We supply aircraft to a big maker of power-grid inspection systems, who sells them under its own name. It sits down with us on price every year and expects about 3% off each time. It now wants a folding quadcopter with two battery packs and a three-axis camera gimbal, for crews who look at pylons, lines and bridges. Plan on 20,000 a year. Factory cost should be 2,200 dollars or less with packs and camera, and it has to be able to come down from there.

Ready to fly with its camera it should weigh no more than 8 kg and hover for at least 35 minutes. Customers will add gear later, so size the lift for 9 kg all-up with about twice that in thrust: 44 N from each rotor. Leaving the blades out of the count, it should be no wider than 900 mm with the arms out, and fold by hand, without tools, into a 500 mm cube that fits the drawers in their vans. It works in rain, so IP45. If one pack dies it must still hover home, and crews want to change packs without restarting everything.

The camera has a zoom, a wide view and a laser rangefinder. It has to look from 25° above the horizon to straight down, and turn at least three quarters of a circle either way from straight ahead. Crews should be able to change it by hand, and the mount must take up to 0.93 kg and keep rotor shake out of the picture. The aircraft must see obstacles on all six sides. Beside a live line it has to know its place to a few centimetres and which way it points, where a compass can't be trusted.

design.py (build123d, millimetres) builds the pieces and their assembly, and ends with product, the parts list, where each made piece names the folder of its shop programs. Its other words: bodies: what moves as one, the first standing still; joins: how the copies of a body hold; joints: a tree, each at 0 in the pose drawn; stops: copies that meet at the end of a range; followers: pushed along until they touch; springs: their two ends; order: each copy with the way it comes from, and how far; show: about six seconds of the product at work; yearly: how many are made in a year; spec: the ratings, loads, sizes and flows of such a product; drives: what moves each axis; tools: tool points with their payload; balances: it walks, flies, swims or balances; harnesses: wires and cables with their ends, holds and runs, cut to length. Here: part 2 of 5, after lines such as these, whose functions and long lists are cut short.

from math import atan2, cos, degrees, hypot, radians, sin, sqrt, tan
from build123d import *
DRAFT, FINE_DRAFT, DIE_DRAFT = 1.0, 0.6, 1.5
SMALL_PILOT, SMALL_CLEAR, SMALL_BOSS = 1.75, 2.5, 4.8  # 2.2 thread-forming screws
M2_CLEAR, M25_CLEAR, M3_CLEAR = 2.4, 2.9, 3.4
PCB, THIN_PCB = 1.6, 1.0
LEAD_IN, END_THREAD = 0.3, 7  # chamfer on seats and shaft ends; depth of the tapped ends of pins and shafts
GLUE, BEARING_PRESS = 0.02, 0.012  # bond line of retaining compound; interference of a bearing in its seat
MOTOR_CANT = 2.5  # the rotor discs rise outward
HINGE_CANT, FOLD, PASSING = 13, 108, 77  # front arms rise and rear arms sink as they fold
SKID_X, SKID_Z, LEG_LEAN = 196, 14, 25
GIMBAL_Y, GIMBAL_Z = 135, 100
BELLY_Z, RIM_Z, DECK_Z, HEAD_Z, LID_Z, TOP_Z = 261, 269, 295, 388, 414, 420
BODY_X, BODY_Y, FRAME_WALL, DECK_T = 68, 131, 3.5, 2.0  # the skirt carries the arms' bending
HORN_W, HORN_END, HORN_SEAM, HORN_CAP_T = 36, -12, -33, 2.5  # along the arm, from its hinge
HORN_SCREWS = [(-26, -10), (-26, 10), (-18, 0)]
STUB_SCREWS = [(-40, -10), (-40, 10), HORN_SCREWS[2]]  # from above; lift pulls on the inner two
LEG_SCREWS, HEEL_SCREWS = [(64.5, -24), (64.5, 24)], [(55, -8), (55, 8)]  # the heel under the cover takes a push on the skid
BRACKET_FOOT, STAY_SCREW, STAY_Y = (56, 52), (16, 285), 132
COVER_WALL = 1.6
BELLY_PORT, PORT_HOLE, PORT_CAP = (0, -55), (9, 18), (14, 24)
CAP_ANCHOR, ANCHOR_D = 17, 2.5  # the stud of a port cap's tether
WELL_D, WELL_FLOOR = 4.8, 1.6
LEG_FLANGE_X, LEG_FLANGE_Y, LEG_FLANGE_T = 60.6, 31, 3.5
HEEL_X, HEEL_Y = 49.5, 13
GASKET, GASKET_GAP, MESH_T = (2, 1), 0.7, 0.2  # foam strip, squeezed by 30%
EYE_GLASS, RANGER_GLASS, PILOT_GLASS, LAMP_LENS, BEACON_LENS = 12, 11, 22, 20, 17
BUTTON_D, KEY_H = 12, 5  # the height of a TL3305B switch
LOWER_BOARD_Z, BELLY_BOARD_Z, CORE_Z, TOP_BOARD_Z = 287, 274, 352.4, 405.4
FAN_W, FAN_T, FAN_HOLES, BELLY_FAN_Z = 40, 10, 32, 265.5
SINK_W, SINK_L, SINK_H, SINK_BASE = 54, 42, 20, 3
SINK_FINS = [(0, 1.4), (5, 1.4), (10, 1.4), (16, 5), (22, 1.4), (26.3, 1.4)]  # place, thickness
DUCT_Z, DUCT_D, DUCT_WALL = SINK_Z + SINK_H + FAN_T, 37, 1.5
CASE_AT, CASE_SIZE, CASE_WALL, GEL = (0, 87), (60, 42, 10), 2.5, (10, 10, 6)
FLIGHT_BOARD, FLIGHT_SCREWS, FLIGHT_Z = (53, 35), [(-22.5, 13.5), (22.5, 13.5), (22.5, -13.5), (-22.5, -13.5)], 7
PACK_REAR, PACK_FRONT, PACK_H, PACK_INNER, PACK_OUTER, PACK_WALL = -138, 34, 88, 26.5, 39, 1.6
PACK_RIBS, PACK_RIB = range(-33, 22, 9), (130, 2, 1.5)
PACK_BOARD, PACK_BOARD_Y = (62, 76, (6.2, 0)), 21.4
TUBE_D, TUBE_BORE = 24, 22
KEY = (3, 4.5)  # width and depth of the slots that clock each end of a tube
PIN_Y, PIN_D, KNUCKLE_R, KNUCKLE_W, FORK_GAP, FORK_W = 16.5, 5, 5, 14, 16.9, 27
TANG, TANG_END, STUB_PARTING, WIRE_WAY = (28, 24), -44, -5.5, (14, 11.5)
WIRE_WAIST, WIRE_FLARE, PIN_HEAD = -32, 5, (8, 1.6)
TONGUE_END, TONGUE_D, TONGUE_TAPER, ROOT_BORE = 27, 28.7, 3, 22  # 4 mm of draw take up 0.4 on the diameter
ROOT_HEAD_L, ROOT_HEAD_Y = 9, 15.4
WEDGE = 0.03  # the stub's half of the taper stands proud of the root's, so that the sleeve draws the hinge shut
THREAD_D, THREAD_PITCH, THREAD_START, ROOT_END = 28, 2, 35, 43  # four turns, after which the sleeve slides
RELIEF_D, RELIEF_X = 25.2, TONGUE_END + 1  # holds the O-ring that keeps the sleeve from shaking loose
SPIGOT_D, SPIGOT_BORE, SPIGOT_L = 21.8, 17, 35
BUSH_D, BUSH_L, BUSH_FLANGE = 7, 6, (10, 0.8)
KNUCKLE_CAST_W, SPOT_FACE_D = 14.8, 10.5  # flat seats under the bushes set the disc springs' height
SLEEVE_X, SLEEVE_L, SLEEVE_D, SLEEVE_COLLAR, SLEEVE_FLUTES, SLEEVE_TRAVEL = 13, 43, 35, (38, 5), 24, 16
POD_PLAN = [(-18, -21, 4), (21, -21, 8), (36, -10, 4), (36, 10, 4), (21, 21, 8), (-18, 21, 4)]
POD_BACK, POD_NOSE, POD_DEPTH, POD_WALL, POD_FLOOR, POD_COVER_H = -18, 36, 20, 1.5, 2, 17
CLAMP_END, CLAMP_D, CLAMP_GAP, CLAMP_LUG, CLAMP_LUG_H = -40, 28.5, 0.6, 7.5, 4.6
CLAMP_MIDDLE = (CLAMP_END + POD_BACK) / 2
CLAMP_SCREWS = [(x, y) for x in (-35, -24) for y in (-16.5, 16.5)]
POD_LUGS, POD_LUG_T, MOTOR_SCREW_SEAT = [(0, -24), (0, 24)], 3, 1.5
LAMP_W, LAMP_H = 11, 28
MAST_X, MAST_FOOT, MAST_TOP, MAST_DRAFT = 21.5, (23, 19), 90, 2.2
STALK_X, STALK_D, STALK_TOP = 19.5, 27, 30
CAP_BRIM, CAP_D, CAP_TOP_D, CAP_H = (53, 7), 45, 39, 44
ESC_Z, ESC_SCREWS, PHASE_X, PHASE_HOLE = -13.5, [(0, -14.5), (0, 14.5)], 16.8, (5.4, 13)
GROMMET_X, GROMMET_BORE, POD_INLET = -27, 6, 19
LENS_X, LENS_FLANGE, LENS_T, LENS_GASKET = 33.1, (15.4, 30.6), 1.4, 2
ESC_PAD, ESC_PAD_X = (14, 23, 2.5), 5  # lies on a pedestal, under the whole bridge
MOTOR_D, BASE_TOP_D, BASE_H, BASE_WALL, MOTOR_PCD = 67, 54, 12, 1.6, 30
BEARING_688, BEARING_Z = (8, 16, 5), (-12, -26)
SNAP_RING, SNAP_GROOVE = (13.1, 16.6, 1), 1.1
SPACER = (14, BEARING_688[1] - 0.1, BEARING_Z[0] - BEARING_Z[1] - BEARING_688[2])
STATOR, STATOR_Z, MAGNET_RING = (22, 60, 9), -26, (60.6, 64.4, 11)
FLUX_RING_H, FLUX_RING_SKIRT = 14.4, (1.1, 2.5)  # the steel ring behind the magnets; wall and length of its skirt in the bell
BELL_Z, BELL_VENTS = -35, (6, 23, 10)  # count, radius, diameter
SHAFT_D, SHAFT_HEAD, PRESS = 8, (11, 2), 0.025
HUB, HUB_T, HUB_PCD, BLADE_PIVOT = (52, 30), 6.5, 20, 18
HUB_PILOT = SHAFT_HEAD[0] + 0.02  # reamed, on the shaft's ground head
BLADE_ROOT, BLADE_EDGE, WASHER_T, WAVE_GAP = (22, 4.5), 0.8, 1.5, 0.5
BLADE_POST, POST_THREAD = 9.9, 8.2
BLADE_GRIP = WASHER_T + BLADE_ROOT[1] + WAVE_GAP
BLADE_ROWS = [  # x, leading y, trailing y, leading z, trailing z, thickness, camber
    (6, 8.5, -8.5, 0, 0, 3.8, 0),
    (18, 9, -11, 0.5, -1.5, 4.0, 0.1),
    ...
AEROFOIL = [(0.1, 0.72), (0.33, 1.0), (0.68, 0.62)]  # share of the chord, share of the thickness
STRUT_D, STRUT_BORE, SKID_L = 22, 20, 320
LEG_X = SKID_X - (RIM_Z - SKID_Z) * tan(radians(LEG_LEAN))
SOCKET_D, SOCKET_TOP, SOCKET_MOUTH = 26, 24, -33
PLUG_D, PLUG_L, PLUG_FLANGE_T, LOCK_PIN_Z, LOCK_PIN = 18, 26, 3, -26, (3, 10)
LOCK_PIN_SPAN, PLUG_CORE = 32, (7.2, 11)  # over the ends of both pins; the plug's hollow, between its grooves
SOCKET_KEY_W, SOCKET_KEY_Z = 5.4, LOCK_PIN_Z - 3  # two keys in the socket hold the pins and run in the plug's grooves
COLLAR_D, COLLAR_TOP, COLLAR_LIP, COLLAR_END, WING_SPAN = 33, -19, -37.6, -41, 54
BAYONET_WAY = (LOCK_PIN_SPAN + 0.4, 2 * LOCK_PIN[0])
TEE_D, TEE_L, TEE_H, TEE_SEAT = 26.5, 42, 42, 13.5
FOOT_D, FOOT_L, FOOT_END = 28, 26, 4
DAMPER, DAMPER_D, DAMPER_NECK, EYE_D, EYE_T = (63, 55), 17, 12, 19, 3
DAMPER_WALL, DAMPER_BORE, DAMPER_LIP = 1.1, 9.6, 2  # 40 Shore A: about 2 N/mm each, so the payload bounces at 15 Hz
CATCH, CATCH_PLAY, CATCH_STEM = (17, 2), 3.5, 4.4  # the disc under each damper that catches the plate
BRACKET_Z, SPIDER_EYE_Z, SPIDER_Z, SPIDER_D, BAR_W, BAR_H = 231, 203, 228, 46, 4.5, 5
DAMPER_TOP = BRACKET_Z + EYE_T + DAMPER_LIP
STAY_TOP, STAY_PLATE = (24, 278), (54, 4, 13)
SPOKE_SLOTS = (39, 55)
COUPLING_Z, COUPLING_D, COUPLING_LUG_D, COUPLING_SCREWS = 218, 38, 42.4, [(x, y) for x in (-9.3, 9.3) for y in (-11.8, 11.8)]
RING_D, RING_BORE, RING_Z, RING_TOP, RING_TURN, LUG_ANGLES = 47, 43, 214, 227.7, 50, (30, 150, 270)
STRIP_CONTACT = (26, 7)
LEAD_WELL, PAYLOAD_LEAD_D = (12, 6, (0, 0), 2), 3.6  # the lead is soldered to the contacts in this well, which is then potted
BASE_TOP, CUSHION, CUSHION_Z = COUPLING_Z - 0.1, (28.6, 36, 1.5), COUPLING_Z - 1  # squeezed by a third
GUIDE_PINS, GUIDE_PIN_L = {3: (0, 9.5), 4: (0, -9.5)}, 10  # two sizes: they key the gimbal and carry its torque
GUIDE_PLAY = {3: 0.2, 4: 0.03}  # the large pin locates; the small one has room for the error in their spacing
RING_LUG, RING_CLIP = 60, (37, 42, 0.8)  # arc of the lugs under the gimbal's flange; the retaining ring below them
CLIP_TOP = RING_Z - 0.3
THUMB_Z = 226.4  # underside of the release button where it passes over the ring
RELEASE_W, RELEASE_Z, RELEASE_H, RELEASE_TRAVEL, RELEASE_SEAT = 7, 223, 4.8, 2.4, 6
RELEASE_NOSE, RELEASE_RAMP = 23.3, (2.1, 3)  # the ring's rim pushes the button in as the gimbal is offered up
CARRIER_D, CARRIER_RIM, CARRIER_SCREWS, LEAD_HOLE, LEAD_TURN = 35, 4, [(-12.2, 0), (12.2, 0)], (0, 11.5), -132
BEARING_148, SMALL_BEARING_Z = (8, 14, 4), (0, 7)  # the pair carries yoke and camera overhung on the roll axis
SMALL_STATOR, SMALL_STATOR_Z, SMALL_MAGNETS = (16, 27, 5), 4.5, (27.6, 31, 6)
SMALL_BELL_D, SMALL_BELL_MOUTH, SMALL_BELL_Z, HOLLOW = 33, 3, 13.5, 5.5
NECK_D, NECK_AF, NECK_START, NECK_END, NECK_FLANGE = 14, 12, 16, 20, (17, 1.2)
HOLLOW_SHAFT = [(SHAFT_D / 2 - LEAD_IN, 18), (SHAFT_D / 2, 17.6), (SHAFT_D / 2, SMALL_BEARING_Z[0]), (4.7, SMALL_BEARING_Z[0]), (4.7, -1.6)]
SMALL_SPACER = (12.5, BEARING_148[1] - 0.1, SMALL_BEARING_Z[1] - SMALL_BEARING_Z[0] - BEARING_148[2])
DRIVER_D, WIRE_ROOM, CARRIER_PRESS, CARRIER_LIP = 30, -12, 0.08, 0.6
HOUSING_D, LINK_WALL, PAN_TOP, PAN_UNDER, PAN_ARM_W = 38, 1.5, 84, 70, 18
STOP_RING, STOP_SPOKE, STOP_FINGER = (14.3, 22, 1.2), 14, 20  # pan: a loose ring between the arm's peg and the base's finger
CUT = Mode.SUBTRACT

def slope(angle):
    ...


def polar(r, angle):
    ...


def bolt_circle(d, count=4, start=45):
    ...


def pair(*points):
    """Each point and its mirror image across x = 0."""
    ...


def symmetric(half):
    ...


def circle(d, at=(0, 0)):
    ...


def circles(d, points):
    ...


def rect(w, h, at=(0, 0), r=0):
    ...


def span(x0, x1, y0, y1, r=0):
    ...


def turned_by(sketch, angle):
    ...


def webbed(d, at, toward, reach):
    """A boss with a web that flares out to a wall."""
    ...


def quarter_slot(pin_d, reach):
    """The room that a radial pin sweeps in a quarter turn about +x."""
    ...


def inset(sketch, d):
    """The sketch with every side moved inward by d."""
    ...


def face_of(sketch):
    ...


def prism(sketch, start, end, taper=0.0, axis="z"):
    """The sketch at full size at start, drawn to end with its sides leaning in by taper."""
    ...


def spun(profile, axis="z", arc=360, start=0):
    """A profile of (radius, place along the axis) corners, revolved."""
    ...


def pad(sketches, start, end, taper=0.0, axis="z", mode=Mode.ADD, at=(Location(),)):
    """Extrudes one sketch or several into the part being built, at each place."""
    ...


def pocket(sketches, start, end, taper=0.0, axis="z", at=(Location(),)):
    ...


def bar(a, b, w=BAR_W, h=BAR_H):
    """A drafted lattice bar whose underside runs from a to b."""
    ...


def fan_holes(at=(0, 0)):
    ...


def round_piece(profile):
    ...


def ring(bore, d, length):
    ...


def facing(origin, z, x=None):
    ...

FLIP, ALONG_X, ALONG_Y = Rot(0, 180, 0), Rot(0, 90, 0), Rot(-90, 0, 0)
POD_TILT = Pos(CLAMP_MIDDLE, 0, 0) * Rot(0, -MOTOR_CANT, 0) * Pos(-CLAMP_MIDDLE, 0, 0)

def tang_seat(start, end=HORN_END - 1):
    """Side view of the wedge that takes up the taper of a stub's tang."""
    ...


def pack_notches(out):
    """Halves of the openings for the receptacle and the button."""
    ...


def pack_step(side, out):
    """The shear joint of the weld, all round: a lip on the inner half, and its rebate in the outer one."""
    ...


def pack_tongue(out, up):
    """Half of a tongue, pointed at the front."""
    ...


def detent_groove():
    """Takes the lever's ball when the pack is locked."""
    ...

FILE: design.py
def pack_shell(depth):
    """One half of a pack's case, drawn from its seam to x = depth."""
    out = 1 if depth > 0 else -1
    side = span(PACK_REAR, PACK_FRONT, -PACK_H / 2, PACK_H / 2, 6)
    with BuildPart() as shell:
        pad(side, 0, depth, DRAFT, "x")
        fillet(shell.faces().sort_by(Axis.X)[-1 if out > 0 else 0].edges(), 3)
        add([pack_tongue(out, up) for up in (1, -1)])
        room = prism(inset(side, PACK_WALL), 0, depth - out * PACK_WALL, DRAFT, "x")
        add(room.fillet(3 - PACK_WALL, room.faces().sort_by(Axis.X)[-1 if out > 0 else 0].edges()), mode=CUT)
        floor, posts = depth - out * PACK_WALL, [(PACK_BOARD_Y + PCB / 2, z) for z in (-28, 28)]
        pad([rect(5, 4, p) for p in posts], floor, floor - out * 2.5, DRAFT, "x")
        pocket([rect(PCB + 0.1, 6, p) for p in posts], floor, floor - out * 3, -DRAFT, "x")
        add(pack_step(side, out), mode=CUT if out > 0 else Mode.ADD)
        add(pack_notches(1) + pack_notches(-1), mode=CUT)
        if out > 0:
            pad([rect(*PACK_RIB[:2], ((PACK_REAR + PACK_FRONT) / 2, z), 0.8) for z in PACK_RIBS], depth, depth + PACK_RIB[2], 10, "x")
        else:
            add(detent_groove(), mode=CUT)
    return shell.part


def make_pack_outer_shell():
    return pack_shell(PACK_OUTER)


def make_pack_inner_shell():
    return pack_shell(-PACK_INNER)


def sink_section():
    fins = sorted({(side * x, t) for x, t in SINK_FINS for side in (1, -1)}, reverse=True)
    teeth = [p for x, t in fins for p in ((x + t / 2, SINK_BASE), (x + t / 2, SINK_H), (x - t / 2, SINK_H), (x - t / 2, SINK_BASE))]
    return [(-SINK_W / 2, 0), (SINK_W / 2, 0), *teeth[1:-1]]


def make_heat_sink():
    with BuildPart() as sink:
        pad(sink_section(), -SINK_L / 2, SINK_L / 2, axis="y")
        pocket(circles(2.5, fan_holes()), 0, SINK_H)
        pocket(circles(3, fan_holes()), 0, 7)
        pocket(circles(3, fan_holes()), SINK_H - 7, SINK_H)
    return sink.part


def make_fan_duct():
    height = TOP_Z - COVER_WALL - 0.5 - DUCT_Z
    with BuildPart() as duct:
        pad(rect(FAN_W, FAN_W, r=4), 0, DUCT_WALL)
        pad(circle(DUCT_D), DUCT_WALL, height, FINE_DRAFT)
        pocket(circle(DUCT_D - 2 * DUCT_WALL), 0, height, FINE_DRAFT)
        pocket(circles(M3_CLEAR, fan_holes()), 0, DUCT_WALL)
    return duct.part


def inertial_case_casting():
    plan = rect(*CASE_SIZE[:2], r=5)
    with BuildPart() as case:
        pad(plan, CASE_SIZE[2], 0, DIE_DRAFT)
        pocket(inset(plan, CASE_WALL), CASE_SIZE[2], CASE_WALL, 2 * DIE_DRAFT)
        pad(circles(5, FLIGHT_SCREWS), FLIGHT_Z, CASE_WALL, -2 * DIE_DRAFT)
    return case.part


def make_inertial_case():
    with BuildPart() as case:
        add(inertial_case_casting())
        pocket(circles(2, FLIGHT_SCREWS), 0, FLIGHT_Z)
    return case.part


def make_lamp_lens():
    return round_piece([(0, 0), (LAMP_LENS / 2, 0), (LAMP_LENS / 2, 1.4), (4, 3.2, 12), (0, 3.2)])


def make_beacon_dome():
    r = BEACON_LENS / 2
    return round_piece([(r - 1.5, 0), (r, 0), (r - 0.2, 7, 6), (0, 7), (0, 5.5), (r - 1.7, 5.5, 4.5)])


def make_port_cap():
    r, end = ANCHOR_D / 2, PORT_CAP[1] / 2
    with BuildPart() as cap:
        pad(rect(*PORT_CAP, r=4), 0, 1.5, 10)
        pad(inset(rect(*PORT_HOLE, r=3), -0.2), 0, -COVER_WALL)
        pad(inset(rect(*PORT_HOLE, r=3), -0.6), -COVER_WALL, -COVER_WALL - 1, 40)
        # Side ears, a lifting tab with room for a nail, and the tether with its barbed stud
        pad([rect(PORT_CAP[0] + 4, 10, r=1.5), span(-2.2, 2.2, 0, CAP_ANCHOR + 2.2, 2)], 0, 0.8)
        pad([(2 - end, 0.3), (-end - 4, 1.6), (-end - 4, 2.8), (2 - end, 1.4)], -3.5, 3.5, axis="x")
        add(Pos(0, CAP_ANCHOR) * spun([(0, 0), (r, 0), (r, -COVER_WALL), (r + 0.6, -COVER_WALL), (r - 0.4, -COVER_WALL - 2), (0, -COVER_WALL - 2)]))
    return cap.part


def make_power_button():
    reach = TOP_Z - COVER_WALL - TOP_BOARD_Z - PCB - KEY_H - 0.25
    return round_piece(
        [(0, -reach), (1.8, -reach), (2, -1), (BUTTON_D / 2 + 3, -1), (BUTTON_D / 2 + 3, 0), (BUTTON_D / 2, 0), (BUTTON_D / 2 - 0.2, 2.4, 0.6), (0, 2.4)]
    )


# ======== Arms

PIN = (0, PIN_Y)
NOSE_TIP = turned_by([(8, ROOT_HEAD_Y - PIN_Y)], FOLD)[0]  # where the root's head lies when the arm is folded
NOSE_ROOT = turned_by([(0, ROOT_HEAD_Y - PIN_Y)], FOLD)[0]


def cone_r(x):
    """Radius of the taper that the sleeve wedges on. Beside the fork it has only draft."""
    return TONGUE_D / 2 + (TONGUE_END - max(x, ROOT_HEAD_L)) * slope(TONGUE_TAPER) + max(ROOT_HEAD_L - x, 0) * slope(DRAFT)


def stub_casting(cant):
    cheek = PIN_Y - KNUCKLE_R - 0.5
    with BuildPart() as stub:
        pad(turned_by(rect(*TANG, r=3), cant), STUB_PARTING, TANG_END, DIE_DRAFT, "x")
        pocket(tang_seat(TANG_END - 1, STUB_PARTING), -TANG[0], TANG[0], axis="y", at=[Rot(cant + half, 0, 0) for half in (0, 180)])
        add(spun([(0, HORN_END + 0.6), (cone_r(0), HORN_END + 0.6), *((cone_r(x), x) for x in (STUB_PARTING, ROOT_HEAD_L, TONGUE_END)), (0, TONGUE_END)], "x"))
        # Half of the taper is left as the tongue; the fork's ears have room beside the knuckle
        pocket(span(-0.05, 20, -20, 20), -0.1, TONGUE_END, -FINE_DRAFT, "x")
        pocket(span(cheek, 20, -20, 20), STUB_PARTING, 0, -DIE_DRAFT, "x")
        pocket(circle(ROOT_BORE + 1), TONGUE_END, 0, DIE_DRAFT, "x")
        # Knuckle, with the nose that ends the fold
        nose = [(HORN_END + 0.6, cheek - 1), (NOSE_ROOT[0] - 2.5, cheek - 1), (NOSE_ROOT[0], PIN_Y + NOSE_ROOT[1]), (NOSE_TIP[0], PIN_Y + NOSE_TIP[1])]
        nose += [(STUB_PARTING, PIN_Y + NOSE_TIP[1] + 0.2), (HORN_END + 0.6, PIN_Y)]
        width = [prism(span(0, 30, -KNUCKLE_CAST_W / 2, KNUCKLE_CAST_W / 2), STUB_PARTING, x, DIE_DRAFT, "x") for x in (HORN_END, 2 * KNUCKLE_R)]
        knuckle = prism(nose, -KNUCKLE_W, KNUCKLE_W) + prism(circle(2 * KNUCKLE_R, PIN), -KNUCKLE_W, KNUCKLE_W)
        add(knuckle & (width[0] + width[1]))
        pocket(circle(BUSH_D - 1.2, PIN), -KNUCKLE_W / 2 - 0.5, KNUCKLE_W / 2 + 0.5, -DIE_DRAFT)
        for end, flare in ((TANG_END, WIRE_FLARE), (0, DIE_DRAFT)):
            pocket(turned_by(rect(*WIRE_WAY, r=3), cant), WIRE_WAIST, end, -flare, "x")
    return stub.part


def arm_stub(cant):
    with BuildPart() as stub:
        add(stub_casting(cant))
        pocket(circle(BUSH_D, PIN), -KNUCKLE_W, KNUCKLE_W)
        for side in (1, -1):
            pocket(circle(SPOT_FACE_D, PIN), side * KNUCKLE_W / 2, side * KNUCKLE_W)
        pocket(circles(3, HORN_SCREWS + STUB_SCREWS[:2]), -TANG[1], TANG[1], at=[Rot(cant, 0, 0)])
    return stub.part


def make_right_stub():
    return arm_stub(HINGE_CANT)


def make_left_stub():
    return arm_stub(-HINGE_CANT)


ROOT_TIP = ROOT_END + SPIGOT_L
ROOT_KEY = Pos(ROOT_END + KEY[1] - 1.7, TUBE_D / 2 - KEY[0], 0) * ALONG_Y
ROOT_PROFILE = [  # the turned stretch, from the spigot's end to the taper
    *((SPIGOT_D / 2 - 0.5, ROOT_TIP), (SPIGOT_D / 2, ROOT_TIP - 0.5), (SPIGOT_D / 2, ROOT_END)),
    *((THREAD_D / 2 - 1.3, ROOT_END), (THREAD_D / 2, ROOT_END - 1.3), (THREAD_D / 2, THREAD_START)),
    *((RELIEF_D / 2, THREAD_START), (RELIEF_D / 2, RELIEF_X)),
]


def fork_gap():
    return prism(span(5, 30, -FORK_GAP / 2, FORK_GAP / 2), -KNUCKLE_R, KNUCKLE_R + 0.4, DRAFT, "x")


def root_bore():
    """The bore, and the half of the taper that the stub's tongue takes."""
    return prism(span(-20, 0.05, -20, 20), TONGUE_END + 0.3, -1, -FINE_DRAFT, "x") + prism(circle(ROOT_BORE), 0, ROOT_END - 3, DRAFT, "x")


def root_body(profile):
    ear = PIN_Y + KNUCKLE_R
    with BuildPart() as root:
        add(spun([(0, 0), (0, ROOT_TIP), *profile, *((cone_r(x) - WEDGE, x) for x in (RELIEF_X, ROOT_HEAD_L, 0))], "x"))
        # Head with the two ears of the fork
        cheeks = [prism(span(-5, 30, -FORK_W / 2, FORK_W / 2), 0, x, DRAFT, "x") for x in (-2 * KNUCKLE_R, ROOT_HEAD_L)]
        head = prism([(0, 3), (ROOT_HEAD_L, 3), (ROOT_HEAD_L, ROOT_HEAD_Y + 1), (2, ear - 0.6), (0, ear - 0.3)], -FORK_W, FORK_W)
        add((head + prism(circle(2 * KNUCKLE_R, PIN), -FORK_W, FORK_W)) & (cheeks[0] + cheeks[1]))
        add([fork_gap(), root_bore()], mode=CUT)
        pocket(span(ROOT_HEAD_Y, 30, 0.3 - FORK_GAP / 2, FORK_GAP / 2 - 0.3), KNUCKLE_R + 0.4, ROOT_HEAD_L, -FINE_DRAFT, "x")
        pocket(circle(SPIGOT_BORE), ROOT_END - 3, ROOT_TIP, -DRAFT, "x")
    return root.part


def make_arm_root():
    with BuildPart() as root:
        add(root_body(ROOT_PROFILE))
        pocket(circle(PIN_D, PIN), -FORK_W, FORK_W)
        pocket(circle(KEY[0] - 0.02), -2, KEY[0], at=[ROOT_KEY])
    return root.part


def tapped_end(face, inward):
    """Profile of an M3 hole in the end of a pin."""
    return [(r, face + inward * depth) for r, depth in ((1.5, 0), (1.5, END_THREAD), (1.25, END_THREAD), (1.25, END_THREAD + 2), (0, END_THREAD + 2.7))]


def make_hinge_pin():
    r, (head, h) = PIN_D / 2 - 0.01, PIN_HEAD
    return round_piece([(0, h), (head / 2, h, 0.6), (head / 2, 0), (r, 0), (r, LEAD_IN - FORK_W), (r - LEAD_IN, -FORK_W), *tapped_end(-FORK_W, 1)])


def make_hinge_bush():
    bore, seat, (flange, t) = PIN_D / 2 + 0.1, BUSH_D / 2 + 0.045, BUSH_FLANGE
    return round_piece([(bore, t), (flange / 2, t), (flange / 2, 0), (seat, 0), (seat, 0.4 - BUSH_L), (seat - 0.2, -BUSH_L), (bore, -BUSH_L)])


def sleeve_body(thread_d, draft=0.0):
    collar, collar_l = SLEEVE_COLLAR
    r, taper, thread = SLEEVE_D / 2, TONGUE_END - ROOT_HEAD_L, THREAD_START - SLEEVE_X
    outside = [(collar / 2, 0), (collar / 2 - 0.1, collar_l), (r, collar_l + 1), (r - 0.6, SLEEVE_L - 3), (r - 2.2, SLEEVE_L)]
    inside = [(thread_d / 2 - draft, SLEEVE_L), (thread_d / 2, thread), (THREAD_D / 2 + 0.05, thread), *((cone_r(SLEEVE_X + z) - WEDGE, z) for z in (taper, 0))]
    with BuildPart() as sleeve:
        revolve(Plane.XZ * face_of(outside + inside), Axis.Z)
        pocket(circles(2.6, bolt_circle(SLEEVE_D + 0.9, SLEEVE_FLUTES, 7.5)), collar_l + 2, SLEEVE_L, -DRAFT)
        pad([rect(2.4, 3.4, (0, side * (r - 0.4)), 0.8) for side in (1, -1)], collar_l, SLEEVE_L - 5, FINE_DRAFT)  # grip ribs
    return sleeve.part


def make_lock_sleeve():
    return sleeve_body(THREAD_D)


def tube_seat():
    return POD_TILT.inverse() * prism(circle(TUBE_D), CLAMP_END - 5, POD_BACK - 0.6, axis="x")


def clamp_half(side, start, end):
    """Half of the collar round the tube, with its screw lugs."""
    collar = spun([(0, CLAMP_END - 0.6), (CLAMP_D / 2, CLAMP_END), (CLAMP_D / 2, end - 0.6), (0, end)], "x")
    hoops = [spun([(0, x - 3), (CLAMP_D / 2 + 0.9, x - 2), (CLAMP_D / 2 + 0.9, x + 2), (0, x + 3)], "x") for x, _ in CLAMP_SCREWS[::2]]
    add((collar + hoops) & prism(rect(200, 200), start, side * CLAMP_D))
    pad([rect(CLAMP_LUG, CLAMP_LUG + 3, (x, y * 0.92), 3.5) for x, y in CLAMP_SCREWS], start, CLAMP_LUG_H if side > 0 else -6, 2 * DIE_DRAFT)


def pod_notches(side):
    """Ways for the lamp's lens and for the wires, open to the pod's split."""
    lamp = symmetric([(LAMP_W / 2 + 0.4, 0), (LAMP_W / 2, side * LAMP_H / 2, 2)])
    return [prism(lamp, POD_NOSE - 4, POD_NOSE + 1, axis="x"), prism(circle(POD_INLET, (0, (CLAMP_MIDDLE - POD_BACK) * slope(MOTOR_CANT))), POD_BACK - 2, POD_BACK + 3, axis="x")]


def pod_casting():
    floor = POD_FLOOR - POD_DEPTH
    with BuildPart() as pod:
        pad(POD_PLAN, 0, -POD_DEPTH, DIE_DRAFT)
        clamp_half(-1, 0, POD_BACK + 1.2)
        pad([rect(7, 9, (x, y * 0.96), 3) for x, y in POD_LUGS], 0, -5, 2 * DIE_DRAFT)
        pocket(inset(POD_PLAN, POD_WALL), 0, floor, DIE_DRAFT)
        add(tube_seat(), mode=CUT)
        add(pod_notches(-1), mode=CUT)
        pad(span(POD_BACK - KEY[1], POD_BACK, -KEY[0] / 2, KEY[0] / 2), -TUBE_D / 2 - 0.8, -TUBE_BORE / 2 - 0.4)  # key in the tube's slot
        pad(circles(5, ESC_SCREWS), ESC_Z, floor, -2 * DIE_DRAFT)
        pad(rect(ESC_PAD[0], ESC_PAD[1] + 1.6, (ESC_PAD_X, 0), 1), ESC_Z - ESC_PAD[2], floor, -2 * DIE_DRAFT)
        pocket(circles(6.4, bolt_circle(MOTOR_PCD)), MOTOR_SCREW_SEAT - POD_DEPTH, ESC_Z, -10)
        pad(circle(13.8), -POD_DEPTH, -POD_DEPTH - 1, 10)  # pilot for the motor
        pocket(rect(*PHASE_HOLE, (PHASE_X, 0), 2.5), floor, -POD_DEPTH, 5)
    return pod.part


def make_motor_pod():
    with BuildPart() as pod:
        add(pod_casting())
        pocket(circles(2.5, CLAMP_SCREWS) + circles(2, POD_LUGS), 0, -7)
        pocket(circles(2, ESC_SCREWS) + circles(M3_CLEAR, bolt_circle(MOTOR_PCD)), ESC_Z, -POD_DEPTH)
    return pod.part


def make_clamp_cap():
    with BuildPart() as cap:
        clamp_half(1, CLAMP_GAP, POD_BACK - 0.9)
        add(Pos(2, 0, 0) * tube_seat(), mode=CUT)
        pocket(circles(M25_CLEAR, CLAMP_SCREWS), CLAMP_LUG_H, CLAMP_GAP, -2)
    return cap.part


def pod_cover(tower, top, taper, roof):
    with BuildPart() as cover:
        pad(POD_PLAN, GASKET_GAP, POD_COVER_H, DIE_DRAFT)
        fillet(cover.faces().sort_by(Axis.Z)[-1].edges(), 1.8)
        pad([rect(7, 9, (x, y * 0.96), 3) for x, y in POD_LUGS], 0, POD_LUG_T)
        pocket(inset(POD_PLAN, -0.2), 0, GASKET_GAP)  # the lugs stand on the tub and set the gasket's squeeze
        pad(tower, POD_COVER_H - 1, top, taper)
        pocket(inset(POD_PLAN, POD_WALL), GASKET_GAP, POD_COVER_H - POD_WALL, DIE_DRAFT)
        pocket(inset(tower, POD_WALL), POD_COVER_H - POD_WALL, top - roof, taper)
        add(pod_notches(1), mode=CUT)
        pocket(circles(M2_CLEAR, POD_LUGS), 0, POD_LUG_T)
    return cover.part


def make_front_pod_cover():
    return pod_cover(rect(*MAST_FOOT, (MAST_X, 0), 7), MAST_TOP, MAST_DRAFT, POD_WALL)


def make_rear_pod_cover():
    return pod_cover(circle(STALK_D, (STALK_X, 0)), STALK_TOP, DRAFT, 0)


def make_cap_base():
    spigot, rim = STALK_D / 2 - POD_WALL - 0.3, CAP_BRIM[0] / 2 - POD_WALL - 0.1
    return round_piece([(spigot - 1.5, -2.5), (spigot, -2.5), (spigot, 0), (rim, 0), (rim, 2), (spigot - 1.4, 2)])


def make_antenna_cap():
    brim, h, r, top, w = CAP_BRIM[0] / 2, CAP_BRIM[1], CAP_D / 2, CAP_TOP_D / 2, POD_WALL
    outside = [(brim, 0), (brim - 0.2, h - 2), (r, h + 1), (top, CAP_H, 3.5), (0, CAP_H)]
    return round_piece([*outside, (0, CAP_H - w), (top - w + 0.1, CAP_H - w, 2), (r - w, h + 0.3), (brim - w - 0.1, h - 2.8), (brim - w, 0)])


def lens_seat():
    """The layer in which the lens's gasket lies, following the draft of pod and cover."""
    fall = LAMP_H * slope(DIE_DRAFT)
    back = [(-LAMP_H, -fall), (0, 0), (LAMP_H, -fall)]
    return prism(back + [(y, z + LENS_GASKET) for y, z in back[::-1]], -LAMP_W, LAMP_W, axis="x")


def make_arm_lens():
    reach = POD_NOSE + 3 - LENS_X
    with BuildPart() as lens:
        pad(rect(*LENS_FLANGE, r=2), -LENS_T, 0)
        add(lens_seat(), mode=CUT)
        pad(rect(LAMP_W - 0.1, LAMP_H - 0.1, r=2.5), -0.5, reach, DRAFT)
        fillet(lens.faces().sort_by(Axis.Z)[-1].edges(), 1.5)
        pocket(rect(LAMP_W - 3, LAMP_H - 3, r=1.2), -LENS_T, reach - 1.6, DRAFT)
    return lens.part


def make_tube_grommet():
    """Plugs the tube, grips the harness, and runs on as a sleeve through the pod's wall. z along the arm, from the motor."""
    plug, neck, bore, start, end = TUBE_BORE / 2 + 0.3, POD_INLET / 2 + 0.4, GROMMET_BORE / 2, GROMMET_X - 2, POD_BACK + POD_WALL + 1
    outside = [(plug - 0.6, start), (plug, start + 1), (plug, POD_BACK - 0.6), (neck, POD_BACK - 0.6), (neck, end)]
    return round_piece([*outside, (neck - 2, end), (neck - 2.2, GROMMET_X + 2, 1), (bore, GROMMET_X + 2), (bore, start)])


# ======== Rotors

BASE_END, BEARING_STOP = BEARING_Z[1] - 2, BEARING_Z[0] + BEARING_688[2]
SHAFT_TOP = BEARING_STOP + WAVE_GAP
STATOR_TOP = STATOR_Z + STATOR[2]
MAGNET_Z = STATOR_Z - 1
BELL_TOP, SKIRT_Z = MAGNET_Z, MAGNET_Z - FLUX_RING_SKIRT[1]


def lead_in(r, face, sideways, inward, stock):
    """The corner between an end face and a turned seat: a chamfer, or as cast a plain corner with stock."""
    return [(r - sideways * stock, face)] if stock else [(r + sideways * LEAD_IN, face), (r, face + inward * LEAD_IN)]


def motor_base_body(stock=0.0):
    r, top, w, seat, bore = MOTOR_D / 2, BASE_TOP_D / 2, BASE_WALL, STATOR[0] / 2 - GLUE, (BEARING_688[1] - BEARING_PRESS) / 2
    dish = [(7, 0), (top, 0), (r - 0.2, -6, 3), (r, -BASE_H), (r - w, -BASE_H), (r - w - 0.3, -6.7, 1.5), (top - 0.8, -w - 0.2), (seat + 1.6, -w - 0.2, 1)]
    post = [(seat + 1.1, STATOR_TOP - stock), (seat + 1.8 * stock, STATOR_TOP - stock), *lead_in(seat, BASE_END, -1, 1, stock)[::-1]]
    hollow = [*lead_in(bore, BASE_END, 1, 1, stock), (bore - 2.4 * stock, BEARING_STOP - stock), (6.8, BEARING_STOP - stock)]
    with BuildPart() as base:
        revolve(Plane.XZ * face_of(dish + post + hollow), Axis.Z)
        pad([webbed(7, p, 225 + 90 * k, 4.5) for k, p in enumerate(bolt_circle(MOTOR_PCD))], -7, -1, -2 * DIE_DRAFT)
        pocket(rect(*PHASE_HOLE, (PHASE_X, 0), 2.5), 0, -3, 5)
    return base.part


def make_motor_base():
    with BuildPart() as base:
        add(motor_base_body())
        pocket(circle(SNAP_RING[1]), BEARING_Z[1], BEARING_Z[1] - SNAP_GROOVE)
        pocket(circles(3, bolt_circle(MOTOR_PCD)), 0, -7)
    return base.part

def motor_bell_body(stock=0.0):
    r, seat, bore = MOTOR_D / 2, MAGNET_RING[1] / 2 + GLUE, (SHAFT_D - PRESS) / 2
    count, vent_r, vent_d = BELL_VENTS
    outside = [(bore - stock, BELL_Z - stock), (r - 3.5 - 0.8 * stock, BELL_Z - stock), (r - 0.2, BELL_Z + 4, 2), (r, BELL_TOP)]
    seat_face = [
        *lead_in(seat, BELL_TOP, 1, -1, stock), (seat - 1.5 * stock, SKIRT_Z + stock),
        (seat - 1.2, SKIRT_Z + stock), (seat - 1.4, BELL_Z + 4.4), (r - 4.4, BELL_Z + 1.6)
    ]
    hub = [(14.5, BELL_Z + 1.6), (13.5, BELL_Z + 5), (5.3, BELL_Z + 5), (5.1, BEARING_Z[1]), (bore - 1.5 * stock, BEARING_Z[1])]
    with BuildPart() as bell:
        revolve(Plane.XZ * face_of(outside + seat_face + hub), Axis.Z)
        pocket(circles(vent_d, bolt_circle(2 * vent_r, count, 30)), BELL_Z - 0.5, BELL_Z + 2, 5)
    return bell.part


def make_motor_bell():
    with BuildPart() as bell:
        add(motor_bell_body())
        pocket(circles(3, bolt_circle(HUB_PCD)), BELL_Z, BELL_Z + 5)
    return bell.part


def make_motor_shaft():
    r, top, (head, t) = SHAFT_D / 2, SHAFT_TOP, SHAFT_HEAD
    outside = [(0, BELL_Z - t), (head / 2, BELL_Z - t, 0.5), (head / 2, BELL_Z), (r, BELL_Z), (r, top - 0.4), (r - 0.3, top)]
    return round_piece([*outside, *tapped_end(top, -1)])


def make_cw_shaft():
    """For the clockwise rotors. Its end has a left-hand thread, which the dimple in its head shows."""
    face = BELL_Z - SHAFT_HEAD[1]
    with BuildPart() as shaft:
        add(make_motor_shaft())
        pocket(circle(3), face, face + 0.5, 30)
    return shaft.part


def make_bearing_spacer():
    return ring(*SPACER)


def hub_casting(stock=0.0):
    length, width = HUB
    with BuildPart() as hub:
        pad([circle(width), rect(length, 16, r=7.5)], stock, -HUB_T, 2 * DIE_DRAFT)
        pad(circles(BLADE_POST, pair((BLADE_PIVOT, 0))), -HUB_T, -HUB_T - BLADE_GRIP, DRAFT)
        pocket(circle(HUB_PILOT - 0.8), stock, -SHAFT_HEAD[1], -2 * DIE_DRAFT)
        pocket(circle(HUB_PILOT + 0.4), -SHAFT_HEAD[1], -HUB_T, -2 * DIE_DRAFT)
        pocket(circles(6, bolt_circle(HUB_PCD)), -3.5, -HUB_T, -2 * DIE_DRAFT)
        pocket(circles(3, pair((BLADE_PIVOT, 0))), stock, -HUB_T - BLADE_GRIP, DRAFT)
    return hub.part


def make_propeller_hub():
    with BuildPart() as hub:
        add(hub_casting())
        pocket([circle(HUB_PILOT), *circles(M3_CLEAR, bolt_circle(HUB_PCD))], 0, -HUB_T)
        pocket(circles(3.3, pair((BLADE_PIVOT, 0))), -HUB_T - BLADE_GRIP, 0)
        pocket(circles(4, pair((BLADE_PIVOT, 0))), -HUB_T - BLADE_GRIP, POST_THREAD - HUB_T - BLADE_GRIP)
    return hub.part


def blade_section(row, hand):
    x, lead_y, trail_y, lead_z, trail_z, thickness, camber = row
    lead, trail = Vector(x, hand * lead_y, lead_z), Vector(x, hand * trail_y, trail_z)
    upper, lower = (
        [lead + (trail - lead) * s + Vector(0, 0, f * camber + side * (BLADE_EDGE + f * (thickness - BLADE_EDGE)) / 2) for s, f in ((0, 0), *AEROFOIL, (1, 0))]
        for side in (1, -1)
    )
    steps = [0, *(s for s, _ in AEROFOIL), 1]
    skins = [Edge.make_spline(points, parameters=steps) for points in (upper, lower)]
    return Wire([skins[0], Edge.make_line(upper[-1], lower[-1]), skins[1], Edge.make_line(lower[0], upper[0])])


def blade(hand):
    d, t = BLADE_ROOT
    with BuildPart() as piece:
        loft([Face(blade_section(row, hand)) for row in BLADE_ROWS])
        for side in (1, -1):
            pad(circle(d), 0, side * t / 2, 3)
            pad(rect(2, 4, (0.9 - d / 2, 0)), 0, side * 1.5, FINE_DRAFT)  # land for the gate
        pocket(circle(BLADE_POST + 0.2), -t, t)
    return piece.part


def make_ccw_blade():
    return blade(1)


def make_cw_blade():
    return blade(-1)


# ======== Legs: z runs up the strut

LEVEL = Rot(0, LEG_LEAN, 0)  # the aircraft's axes, seen from a leg
LOCK_PIN_FOOT = LOCK_PIN_SPAN / 2 - LOCK_PIN[1]
SOCKET_KEYS = [turned_by(span(LOCK_PIN_FOOT, SOCKET_D / 2, -SOCKET_KEY_W / 2, SOCKET_KEY_W / 2, 0.8), 45 + half) for half in (0, 180)]


def leg_socket_casting():
    inner = (LEG_FLANGE_X - LEG_X) * cos(radians(LEG_LEAN))
    flange = [(inner, -LEG_FLANGE_Y, 2), (inner + 9, -LEG_FLANGE_Y, 4), (2, -11), (2, 11), (inner + 9, LEG_FLANGE_Y, 4), (inner, LEG_FLANGE_Y, 2)]
    heel = (HEEL_X - LEG_X) * cos(radians(LEG_LEAN)) - 1.5
    flange += [(inner, HEEL_Y), (heel, HEEL_Y, 3), (heel, -HEEL_Y, 3), (inner, -HEEL_Y)]
    wall = span(-60, BODY_X - LEG_X, -60, 60)
    with BuildPart() as socket:
        add(prism(circle(SOCKET_D), SOCKET_MOUTH, SOCKET_TOP, -DIE_DRAFT) & (LEVEL * prism(rect(120, 120), 0, -60)))
        add(prism(flange, 14, -12, DIE_DRAFT) & (LEVEL * prism(rect(120, 120), 0, -LEG_FLANGE_T)))
        # The shoulder above the flange bears on the frame's side, level with the deck
        shoulder = spun([(0, -8), (SOCKET_D / 2 + 0.4, -8), (SOCKET_D / 2 - 0.4, SOCKET_TOP, 6), (0, SOCKET_TOP)])
        add((shoulder & (LEVEL * prism(rect(120, 120), 0, 60))) - LEVEL * prism(wall, 0, 30, DRAFT))
        hollows = [
            prism(circle(PLUG_D + 0.2), SOCKET_MOUTH, -5, DRAFT),
            prism(circle(15.5, (0.6, 0)), -5, 3, 2),
            prism(rect(7.6, 12, (3.2, 0), 3.7), 3, SOCKET_TOP - 5, DIE_DRAFT),
        ]
        keys = [prism(key, SOCKET_KEY_Z, SOCKET_TOP, -DRAFT) for key in SOCKET_KEYS]
        add([hollow - keys for hollow in hollows], mode=CUT)
    return socket.part


LOCK_PIN_AT = Pos(0, 0, LOCK_PIN_Z) * Rot(0, 0, 45) * ALONG_X


def make_leg_socket():
    with BuildPart() as socket:
        add(leg_socket_casting())
        pocket(circle(LOCK_PIN[0] - 0.02), -SOCKET_D, SOCKET_D, at=[LOCK_PIN_AT])
        pocket(circles(M3_CLEAR, LEG_SCREWS + HEEL_SCREWS), 0, -LEG_FLANGE_T, at=[LEVEL * Pos(-LEG_X, 0, 0)])
    return socket.part


def make_strut_plug():
    under, top = SOCKET_MOUTH - PLUG_FLANGE_T, SOCKET_MOUTH + PLUG_L
    with BuildPart() as plug:
        pad(circle(SOCKET_D), under, SOCKET_MOUTH, DRAFT)
        pad(circle(PLUG_D), SOCKET_MOUTH, top, DRAFT)
        chamfer(plug.faces().sort_by(Axis.Z)[-1].edges(), 0.6)
        pad(circle(STRUT_BORE - 0.06), under, under - SPIGOT_L, FINE_DRAFT)
        pad(span(STRUT_BORE / 2 - 1, STRUT_D / 2 - 0.15, -KEY[0] / 2, KEY[0] / 2), under, under + 0.5 - KEY[1], FINE_DRAFT)
        pocket(turned_by(rect(*PLUG_CORE, r=3), 45), under, top, -FINE_DRAFT)
        pocket(circle(STRUT_BORE - 7), under, under - SPIGOT_L, -FINE_DRAFT)
        pocket([inset(key, -0.1) for key in SOCKET_KEYS], SOCKET_KEY_Z - 0.5, top, -DRAFT)
    return plug.part


def make_leg_collar():
    r, bore, band = COLLAR_D / 2, SOCKET_D / 2 + 0.6, LOCK_PIN_Z + 1.2
    profile = [
        (bore, COLLAR_TOP), (r + 1.6, COLLAR_TOP), (r + 1.5, band), (r, band - 1), (r - 0.4, COLLAR_END, 1.5),
        (STRUT_D / 2 + 0.2, COLLAR_END), (STRUT_D / 2 + 0.15, COLLAR_LIP), (bore - 0.25, COLLAR_LIP)
    ]
    with BuildPart() as collar:
        pad([rect(4.4, 13, (0, side * (WING_SPAN / 2 - 6.5)), 1.5) for side in (1, -1)], LOCK_PIN_Z - 4, COLLAR_END + 1.5, 2)
        revolve(Plane.XZ * face_of(profile), Axis.Z)
        # Bayonet: two ways in, and a quarter turn for each of the two pins
        pocket([turned_by(quarter_slot(LOCK_PIN[0], r + 3), half) for half in (0, 180)], LOCK_PIN_Z - 1.7, LOCK_PIN_Z + 1.55)
        pocket(turned_by(rect(*BAYONET_WAY), -45), LOCK_PIN_Z + 1.55, COLLAR_TOP, -DRAFT)
    return collar.part


def make_skid_tee():
    r = TEE_D / 2
    with BuildPart() as tee:
        pad(circle(TEE_D), -TEE_L / 2, TEE_L / 2, axis="y")
        add(spun([(0, 0), (r - 0.3, 0), (r - 0.3, TEE_H - 1), (r - 0.8, TEE_H), (0, TEE_H)]))
        for side in (1, -1):
            pad(symmetric([(TEE_L / 2 - 1, r - 4), (TEE_L / 2 - 1, r), (r + 1, r + 5, 8), (r - 1.5, r + 17)]), 0, side * 2, 8, "x")  # blends
        for side in (1, -1):
            pocket(circle(STRUT_D + 0.06), 0, side * TEE_L / 2, -FINE_DRAFT, "y")
        pocket(circle(STRUT_D + 0.06), TEE_SEAT, TEE_H, -FINE_DRAFT)
        pad(span(STRUT_BORE / 2 - 0.5, STRUT_D / 2 + 0.5, -KEY[0] / 2, KEY[0] / 2), TEE_SEAT, TEE_SEAT + KEY[1] - 0.5, FINE_DRAFT)
    return tee.part


def make_skid_foot():
    r, bore = FOOT_D / 2, STRUT_D / 2 - 0.4
    outside = [(0, FOOT_END), (r - 0.6, FOOT_END, 3), (r - 0.4, -4), (r - 1, -5), (r - 0.2, -6), (r, -12), (r - 0.4, FOOT_END - FOOT_L, 1)]
    return round_piece([*outside, (bore, FOOT_END - FOOT_L), (bore, 0), (0, 0)])


# ======== Payload mount

DAMPERS = [p[:2] for p in rect(2 * DAMPER[0], 2 * DAMPER[1])]
BRACKET_FEET = pair((BRACKET_FOOT[0], BRACKET_FOOT[1] - GIMBAL_Y))


def make_payload_bracket():
    (x, y), z, reach = DAMPER, BRACKET_Z, EYE_D / 2 - 1.5
    plate_w, plate_t, plate_h = STAY_PLATE
    plate_y, foot_z = STAY_Y - GIMBAL_Y + plate_t / 2, BELLY_Z - 4
    with BuildPart() as bracket:
        pad(circles(EYE_D, DAMPERS), z, z + EYE_T, 2)
        pad(circles(11, BRACKET_FEET), foot_z, BELLY_Z, 2)
        pad(rect(plate_w, plate_t, (0, plate_y), 1), STAY_TOP[1], STAY_TOP[1] + plate_h, FINE_DRAFT)
        top, low = Vector(STAY_TOP[0], plate_y + 1.5, STAY_TOP[1]), Vector(x - 5, y - 6.5, z)
        tie = low + (top - low) * 0.3
        bars = [bar((reach - x, -y, z), (x - reach, -y, z)), bar((-tie.X, tie.Y, tie.Z + 1), (tie.X, tie.Y, tie.Z + 1), h=4)]
        for side, (foot_x, foot_y) in zip((1, -1), BRACKET_FEET):
            bars.append(bar((side * x, reach - y, z), (side * x, y - reach, z)))
            bars.append(bar((side * low.X, low.Y, z), (side * top.X, top.Y, top.Z), h=7))
            bars.append(bar((side * (x - 2), -y - reach, z), (foot_x, foot_y + 4, foot_z - 4.5), h=8))
        add(bars)
        pocket(circles(DAMPER_NECK, DAMPERS), z, z + EYE_T)
        pocket(circles(M3_CLEAR, BRACKET_FEET), foot_z, BELLY_Z)
        pocket(circles(M3_CLEAR, pair(STAY_SCREW)), plate_y - plate_t, plate_y + plate_t, axis="y")
    return bracket.part


def damper_profile():
    """The outside and the inside of a hollow ball between two buttons."""
    low, high, neck, bore = SPIDER_EYE_Z, BRACKET_Z + EYE_T, DAMPER_NECK / 2, DAMPER_BORE / 2
    button = [(neck - 0.2, -DAMPER_LIP), (neck + 1.1, -1), (neck + 1.1, 0), (neck, 0), (neck, EYE_T), (neck + 1.1, EYE_T), (neck + 1.1, EYE_T + 1)]
    halves = (([*button, (bore + DAMPER_WALL, EYE_T + 2.5)], 0), ([(bore, -DAMPER_LIP), (bore, EYE_T + 2.5)], DAMPER_WALL))
    return [
        [*((r, low + h) for r, h in half), (DAMPER_D / 2 + 0.6 - wall, (low + high) / 2, 14 - wall), *((r, high - h) for r, h in reversed(half))]
        for half, wall in halves
    ]


def make_damper():
    outside, inside = damper_profile()
    return round_piece(outside + inside[::-1])


def make_catch_pin():
    (d, t), r, foot = CATCH, CATCH_STEM / 2, SPIDER_EYE_Z - DAMPER_LIP - CATCH_PLAY
    pilot = [(SMALL_PILOT / 2, DAMPER_TOP), (SMALL_PILOT / 2, DAMPER_TOP - 9), (0, DAMPER_TOP - 9)]
    return round_piece([(0, foot - t), (d / 2, foot - t), (d / 2 - 0.2, foot), (r + 0.15, foot, 0.8), (r - 0.25, DAMPER_TOP), *pilot])


def make_damper_cap():
    """Plugs the damper's upper neck, so that it cannot unbutton, and carries the catch pin."""
    r, plug, top, end = DAMPER_NECK / 2 + 1.1, DAMPER_BORE / 2 + 0.1, DAMPER_TOP + WELL_FLOOR, BRACKET_Z + 1
    skirt = [(plug, DAMPER_TOP), (plug - 0.1, end, 0.4), (CATCH_STEM / 2 - 0.05, end), (CATCH_STEM / 2 - 0.15, DAMPER_TOP)]
    return round_piece([(SMALL_CLEAR / 2, top), (r - 0.05, top), (r, DAMPER_TOP), *skirt, (SMALL_CLEAR / 2, DAMPER_TOP)])


def make_spoked_plate():
    with BuildPart() as plate:
        pad(circle(SPIDER_D), SPIDER_Z, SPIDER_Z + EYE_T, 2)
        pad(circles(EYE_D, DAMPERS), SPIDER_EYE_Z, SPIDER_EYE_Z + EYE_T, 2)
        for x, y in DAMPERS:
            far = hypot(x, y)
            knots = [(SPIDER_D / 2 - 2, SPIDER_Z), (RING_D / 2 + 12, SPIDER_Z), (far - 13, SPIDER_EYE_Z), (far - 7.6, SPIDER_EYE_Z)]
            side = prism([*knots, *((r, z + 4.5) for r, z in reversed(knots))], -10, 10, axis="y")
            width = prism(span(0, far, -4, 4), SPIDER_EYE_Z - 1, SPIDER_Z + 6, DRAFT)
            width -= [prism(span(start, start + 12, -1.3, 1.3, 1.2), SPIDER_EYE_Z - 1, SPIDER_Z + 6, -FINE_DRAFT) for start in SPOKE_SLOTS]
            add(facing((0, 0, 0), (0, 0, 1), (x, y, 0)) * (side & width))
        openings = circles(DAMPER_NECK, DAMPERS) + circles(M2_CLEAR, COUPLING_SCREWS)
        pocket([*openings, rect(*LEAD_WELL)], SPIDER_EYE_Z, SPIDER_Z + EYE_T)
    return plate.part


def lugs(r0, r1, z0, z1, width, turn=0):
    return [spun(span(r0, r1, z0, z1), arc=width, start=angle + turn - width / 2) for angle in LUG_ANGLES]


def payload_socket_casting():
    r, floor = COUPLING_D / 2, COUPLING_Z + 2
    with BuildPart() as socket:
        pad(circle(COUPLING_D), COUPLING_Z, SPIDER_Z, DIE_DRAFT)
        pocket(circle(COUPLING_D - 4), SPIDER_Z, floor, 2 * DIE_DRAFT)
        ramp = prism([(0.5, COUPLING_Z + 1.7), (0.5, COUPLING_Z + 2.7), (-3.5, COUPLING_Z + 2.7)], r - 2, r + 4, axis="x")  # draws the cushion tight
        add([lug - Rot(0, 0, angle + 20) * ramp for lug, angle in zip(lugs(r - 1, COUPLING_LUG_D / 2, COUPLING_Z, COUPLING_Z + 2.6, 40), LUG_ANGLES)])
        add([lugs(r - 1, COUPLING_LUG_D / 2 - 0.3, COUPLING_Z, COUPLING_Z + 4.5, 8, turn)[2] for turn in (-19, RING_TURN + 19)])  # the ring's stops
        pad([webbed(5.6, p, degrees(atan2(p[1], p[0])), 2.4) for p in COUPLING_SCREWS], SPIDER_Z, floor, -2 * DIE_DRAFT)
        pad(circle(8, GUIDE_PINS[4]), RELEASE_Z - 0.1, floor, -2 * DIE_DRAFT)
        # Guide for the release button and its spring
        x, y = COUPLING_SCREWS[-1]
        pad(symmetric([(x, RELEASE_SEAT - 1.6), (x, y), (6.4, r - 2.2)]), SPIDER_Z, floor, -2 * DIE_DRAFT)
        wide, narrow = RELEASE_W / 2 + 1.7, RELEASE_W / 2 + 0.1
        pocket([span(-wide, wide, RELEASE_SEAT, r - 3), span(-narrow, narrow, r - 4, r + 1)], RELEASE_Z - 0.1, SPIDER_Z, -DIE_DRAFT)
        pocket(inset(rect(*STRIP_CONTACT, r=1), -0.05), COUPLING_Z, floor, -2)
    return socket.part


def make_payload_socket():
    with BuildPart() as socket:
        add(payload_socket_casting())
        pocket([*circles(2, COUPLING_SCREWS), *(circle(d - 0.02, p) for d, p in GUIDE_PINS.items())], COUPLING_Z, SPIDER_Z)
    return socket.part


def make_lock_ring():
    inner, lug_z = HOUSING_D / 2 + 0.4, COUPLING_Z + 2.6
    with BuildPart() as lock:
        pad(circle(RING_D), RING_Z, RING_TOP, DRAFT)
        pocket(circle(RING_BORE), RING_Z, RING_TOP, -DRAFT)
        relief = [(inner, RING_Z), (RING_BORE / 2 + 0.35, RING_Z), (RING_BORE / 2 + 0.2, lug_z), (inner, lug_z)]  # draft for the core under each lug
        add([spun(relief, arc=34, start=angle - 17) for angle in LUG_ANGLES], mode=CUT)
        add(lugs(inner, RING_BORE / 2 + 0.6, RING_Z, RING_Z + 1.78, RING_LUG, 60) + lugs(inner, RING_BORE / 2 + 0.6, lug_z, lug_z + 2.2, 30))
        pocket(circles(1.8, [p for p in bolt_circle(RING_D + 0.9, 36, 5) if p[1] < RING_D / 2 - 1]), RING_Z + 2, RING_TOP, -DRAFT)
        pocket(rect(RELEASE_W + 0.3, 8, (0, RING_D / 2)), RELEASE_Z - 0.2, RING_TOP, -DRAFT)
        add(spun(span(RING_BORE / 2 - 1, RING_D / 2 + 1, THUMB_Z - 0.3, RING_TOP), arc=RING_TURN + 10.5, start=79.5 - RING_TURN), mode=CUT)
    return lock.part


def make_release_button():
    heel, r = COUPLING_D / 2 - 3.05, RELEASE_W / 2
    half = [(2, heel - 1.5), (2, RELEASE_SEAT + RELEASE_TRAVEL), (r + 1.6, RELEASE_SEAT + RELEASE_TRAVEL), (r + 1.6, heel), (r, heel), (r, RELEASE_NOSE)]
    with BuildPart() as button:
        pad(symmetric(half), RELEASE_Z + RELEASE_H, RELEASE_Z, FINE_DRAFT)
        pocket([(RELEASE_NOSE - RELEASE_RAMP[0], RELEASE_Z), (RELEASE_NOSE, RELEASE_Z), (RELEASE_NOSE, RELEASE_Z + RELEASE_RAMP[1])], -r, r, axis="x")
        pad(span(0.2 - r, r - 0.2, heel, RING_D / 2 + RELEASE_TRAVEL + 0.5, 1), RELEASE_Z + RELEASE_H, THUMB_Z, FINE_DRAFT)
    return button.part


# ======== Gimbal

PAN_Z = GIMBAL_Z + PAN_TOP + NECK_START  # the back of the floor of the pan motor's carrier, inside its rim
STOP_Z = GIMBAL_Z + PAN_TOP
BASE_MOUTH = STOP_Z + STOP_RING[2] + 0.8


def gimbal_base_body(stock=0.0):
    r, seat, stop, flange, top = HOUSING_D / 2, (CARRIER_D - CARRIER_PRESS) / 2, PAN_Z + CARRIER_RIM, RING_Z + 1.8, BASE_TOP + stock
    inside = [
        *lead_in(seat, STOP_Z + 0.3, 1, 1, stock), (seat - 2.5 * stock, stop - stock),
        (seat - 1.2, stop - stock), (seat - 1.6, COUPLING_Z - 2, 1), (0, COUPLING_Z - 2)
    ]
    recess = [(CUSHION[0] / 2 - 0.4, top), (CUSHION[0] / 2 - 0.2, CUSHION_Z), (CUSHION[1] / 2 + 0.2, CUSHION_Z), (CUSHION[1] / 2 + 0.4, top)]
    with BuildPart() as base:
        revolve(Plane.XZ * face_of([(0, top), *recess, (r + 0.25, top), (r - 0.2, STOP_Z + 0.3), *inside]), Axis.Z)
        add(spun(span(r - 4, r + 1, STOP_Z, BASE_MOUTH), arc=360 - STOP_FINGER, start=STOP_FINGER / 2 - 90), mode=CUT)  # leaves the pan stop's finger
        add(lugs(r - 1, COUPLING_LUG_D / 2, flange, top, 84, 60 + RING_TURN))
        add(lugs(r - 1, COUPLING_LUG_D / 2 - 0.2, RING_Z + 0.1, flange, 119 - RING_LUG - RING_TURN, RING_TURN / 2))  # the lock ring's stops
        pocket(inset(rect(*STRIP_CONTACT, r=1), -0.05), top, COUPLING_Z - 2, -2)
    return base.part


def make_gimbal_base():
    with BuildPart() as base:
        add(gimbal_base_body())
        add(spun(span(RING_CLIP[0] / 2, RING_D / 2, CLIP_TOP - RING_CLIP[2] - 0.1, CLIP_TOP)), mode=CUT)
        pocket([circle(d + GUIDE_PLAY[d], p) for d, p in GUIDE_PINS.items()], BASE_TOP, COUPLING_Z - 2)
    return base.part


def stop_ring_outline():
    r, tip = STOP_RING[1] / 2, HOUSING_D / 2 - 0.2
    hub = [(*polar(r / cos(radians(20)), angle), r - 0.1) for angle in range(130, 411, 40)]
    spoke = [(*polar(reach, 90 + side * STOP_SPOKE / 2), 0.6) for reach, side in ((r + 0.3, -1), (tip, -1), (tip, 1), (r + 0.3, 1))]
    return spoke + hub


def stop_ring_holes():
    """It runs on the neck of the pan motor's bell, and passes over the flats of its flange."""
    return [circle(STOP_RING[0]), rect(NECK_AF + 0.2, NECK_FLANGE[0] + 0.2, r=3)]


def make_pan_stop_ring():
    with BuildPart() as stop:
        pad(stop_ring_outline(), 0, STOP_RING[2])
        pocket(stop_ring_holes(), 0, STOP_RING[2])
    return stop.part


CARRIER_END = SMALL_BEARING_Z[1] + BEARING_148[2]


def stator_carrier_body(stock=0.0):
    """The bearings go in from the back, so that the gimbal hangs on the lip in front of them."""
    r, seat, bore, end = CARRIER_D / 2, SMALL_STATOR[0] / 2 - GLUE, (BEARING_148[1] - BEARING_PRESS) / 2, CARRIER_END + CARRIER_LIP
    rim = [
        *lead_in(bore, 0, 1, 1, stock)[::-1], (r - 2.2, 0), (r - 2, -CARRIER_RIM),
        *lead_in(r, -CARRIER_RIM, -1, 1, stock), (r + 1.6 * stock, 2), (seat + 1.2, 2)
    ]
    post = [(seat + 1, SMALL_STATOR_Z + stock), (seat + 1.6 * stock, SMALL_STATOR_Z + stock), *lead_in(seat, end, -1, -1, stock)[::-1]]
    with BuildPart() as carrier:
        revolve(Plane.XZ * face_of([*rim, *post, (bore - 0.8, end), (bore - 0.9, CARRIER_END - stock), (bore - 2 * stock, CARRIER_END - stock)]), Axis.Z)
        pad([rect(6.4, 4.6, (x * 1.07, y), 2) for x, y in CARRIER_SCREWS], -CARRIER_RIM, 0, -2 * DIE_DRAFT)
        pocket(turned_by(rect(7, 3.6, LEAD_HOLE, 1.6), LEAD_TURN), 0, 2, 5)
    return carrier.part


def make_stator_carrier():
    with BuildPart() as carrier:
        add(stator_carrier_body())
        pocket(circles(2, CARRIER_SCREWS), -CARRIER_RIM, 2)
    return carrier.part


NECK_TOP = NECK_END + 0.1 + NECK_FLANGE[1]
NECK = [(NECK_D / 2, NECK_END + 0.1), (NECK_FLANGE[0] / 2, NECK_END + 0.1), (NECK_FLANGE[0] / 2, NECK_TOP)]


def make_gimbal_bell():
    r, seat, bore, floor = SMALL_BELL_D / 2, SMALL_MAGNETS[1] / 2 + GLUE, (SHAFT_D - PRESS) / 2, CARRIER_END + 1
    with BuildPart() as bell:
        revolve(
            Plane.XZ * face_of(
                [
                    (bore, floor), (seat, floor), *lead_in(seat, SMALL_BELL_MOUTH, 1, 1, 0)[::-1], (r, SMALL_BELL_MOUTH),
                    (r, SMALL_BELL_Z), (NECK_D / 2, SMALL_BELL_Z), *NECK, (bore, NECK_TOP)
                ]
            ),
            Axis.Z
        )
        pocket([rect(6, 20, p) for p in pair((NECK_AF / 2 + 3, 0))], NECK_START - 0.5, NECK_TOP)  # flats that carry the torque
    return bell.part


def make_hollow_shaft():
    return round_piece([(HOLLOW / 2, HOLLOW_SHAFT[0][1]), *HOLLOW_SHAFT, (HOLLOW / 2, HOLLOW_SHAFT[-1][1])])


def make_small_spacer():
    return ring(*SMALL_SPACER)


BEARING_128, IDLER_SEAT = (8, 12, 3.5), 10  # the idler's bearing and where it begins
IDLER_PIN = [
    *((SHAFT_D / 2 - LEAD_IN, IDLER_SEAT - 0.5), (SHAFT_D / 2, IDLER_SEAT - 0.2), (SHAFT_D / 2, IDLER_SEAT + BEARING_128[2])),
    *((4.6, IDLER_SEAT + BEARING_128[2]), (4.6, NECK_START), (NECK_D / 2, NECK_START), *NECK),
]


def make_idler_pin():
    return round_piece([(0, IDLER_PIN[0][1]), *IDLER_PIN, (0, NECK_TOP)])


def seam(side):
    """Where a revolved body starts, so that its seam lies in the half that is cut away."""
    return 180 if side > 0 else 0
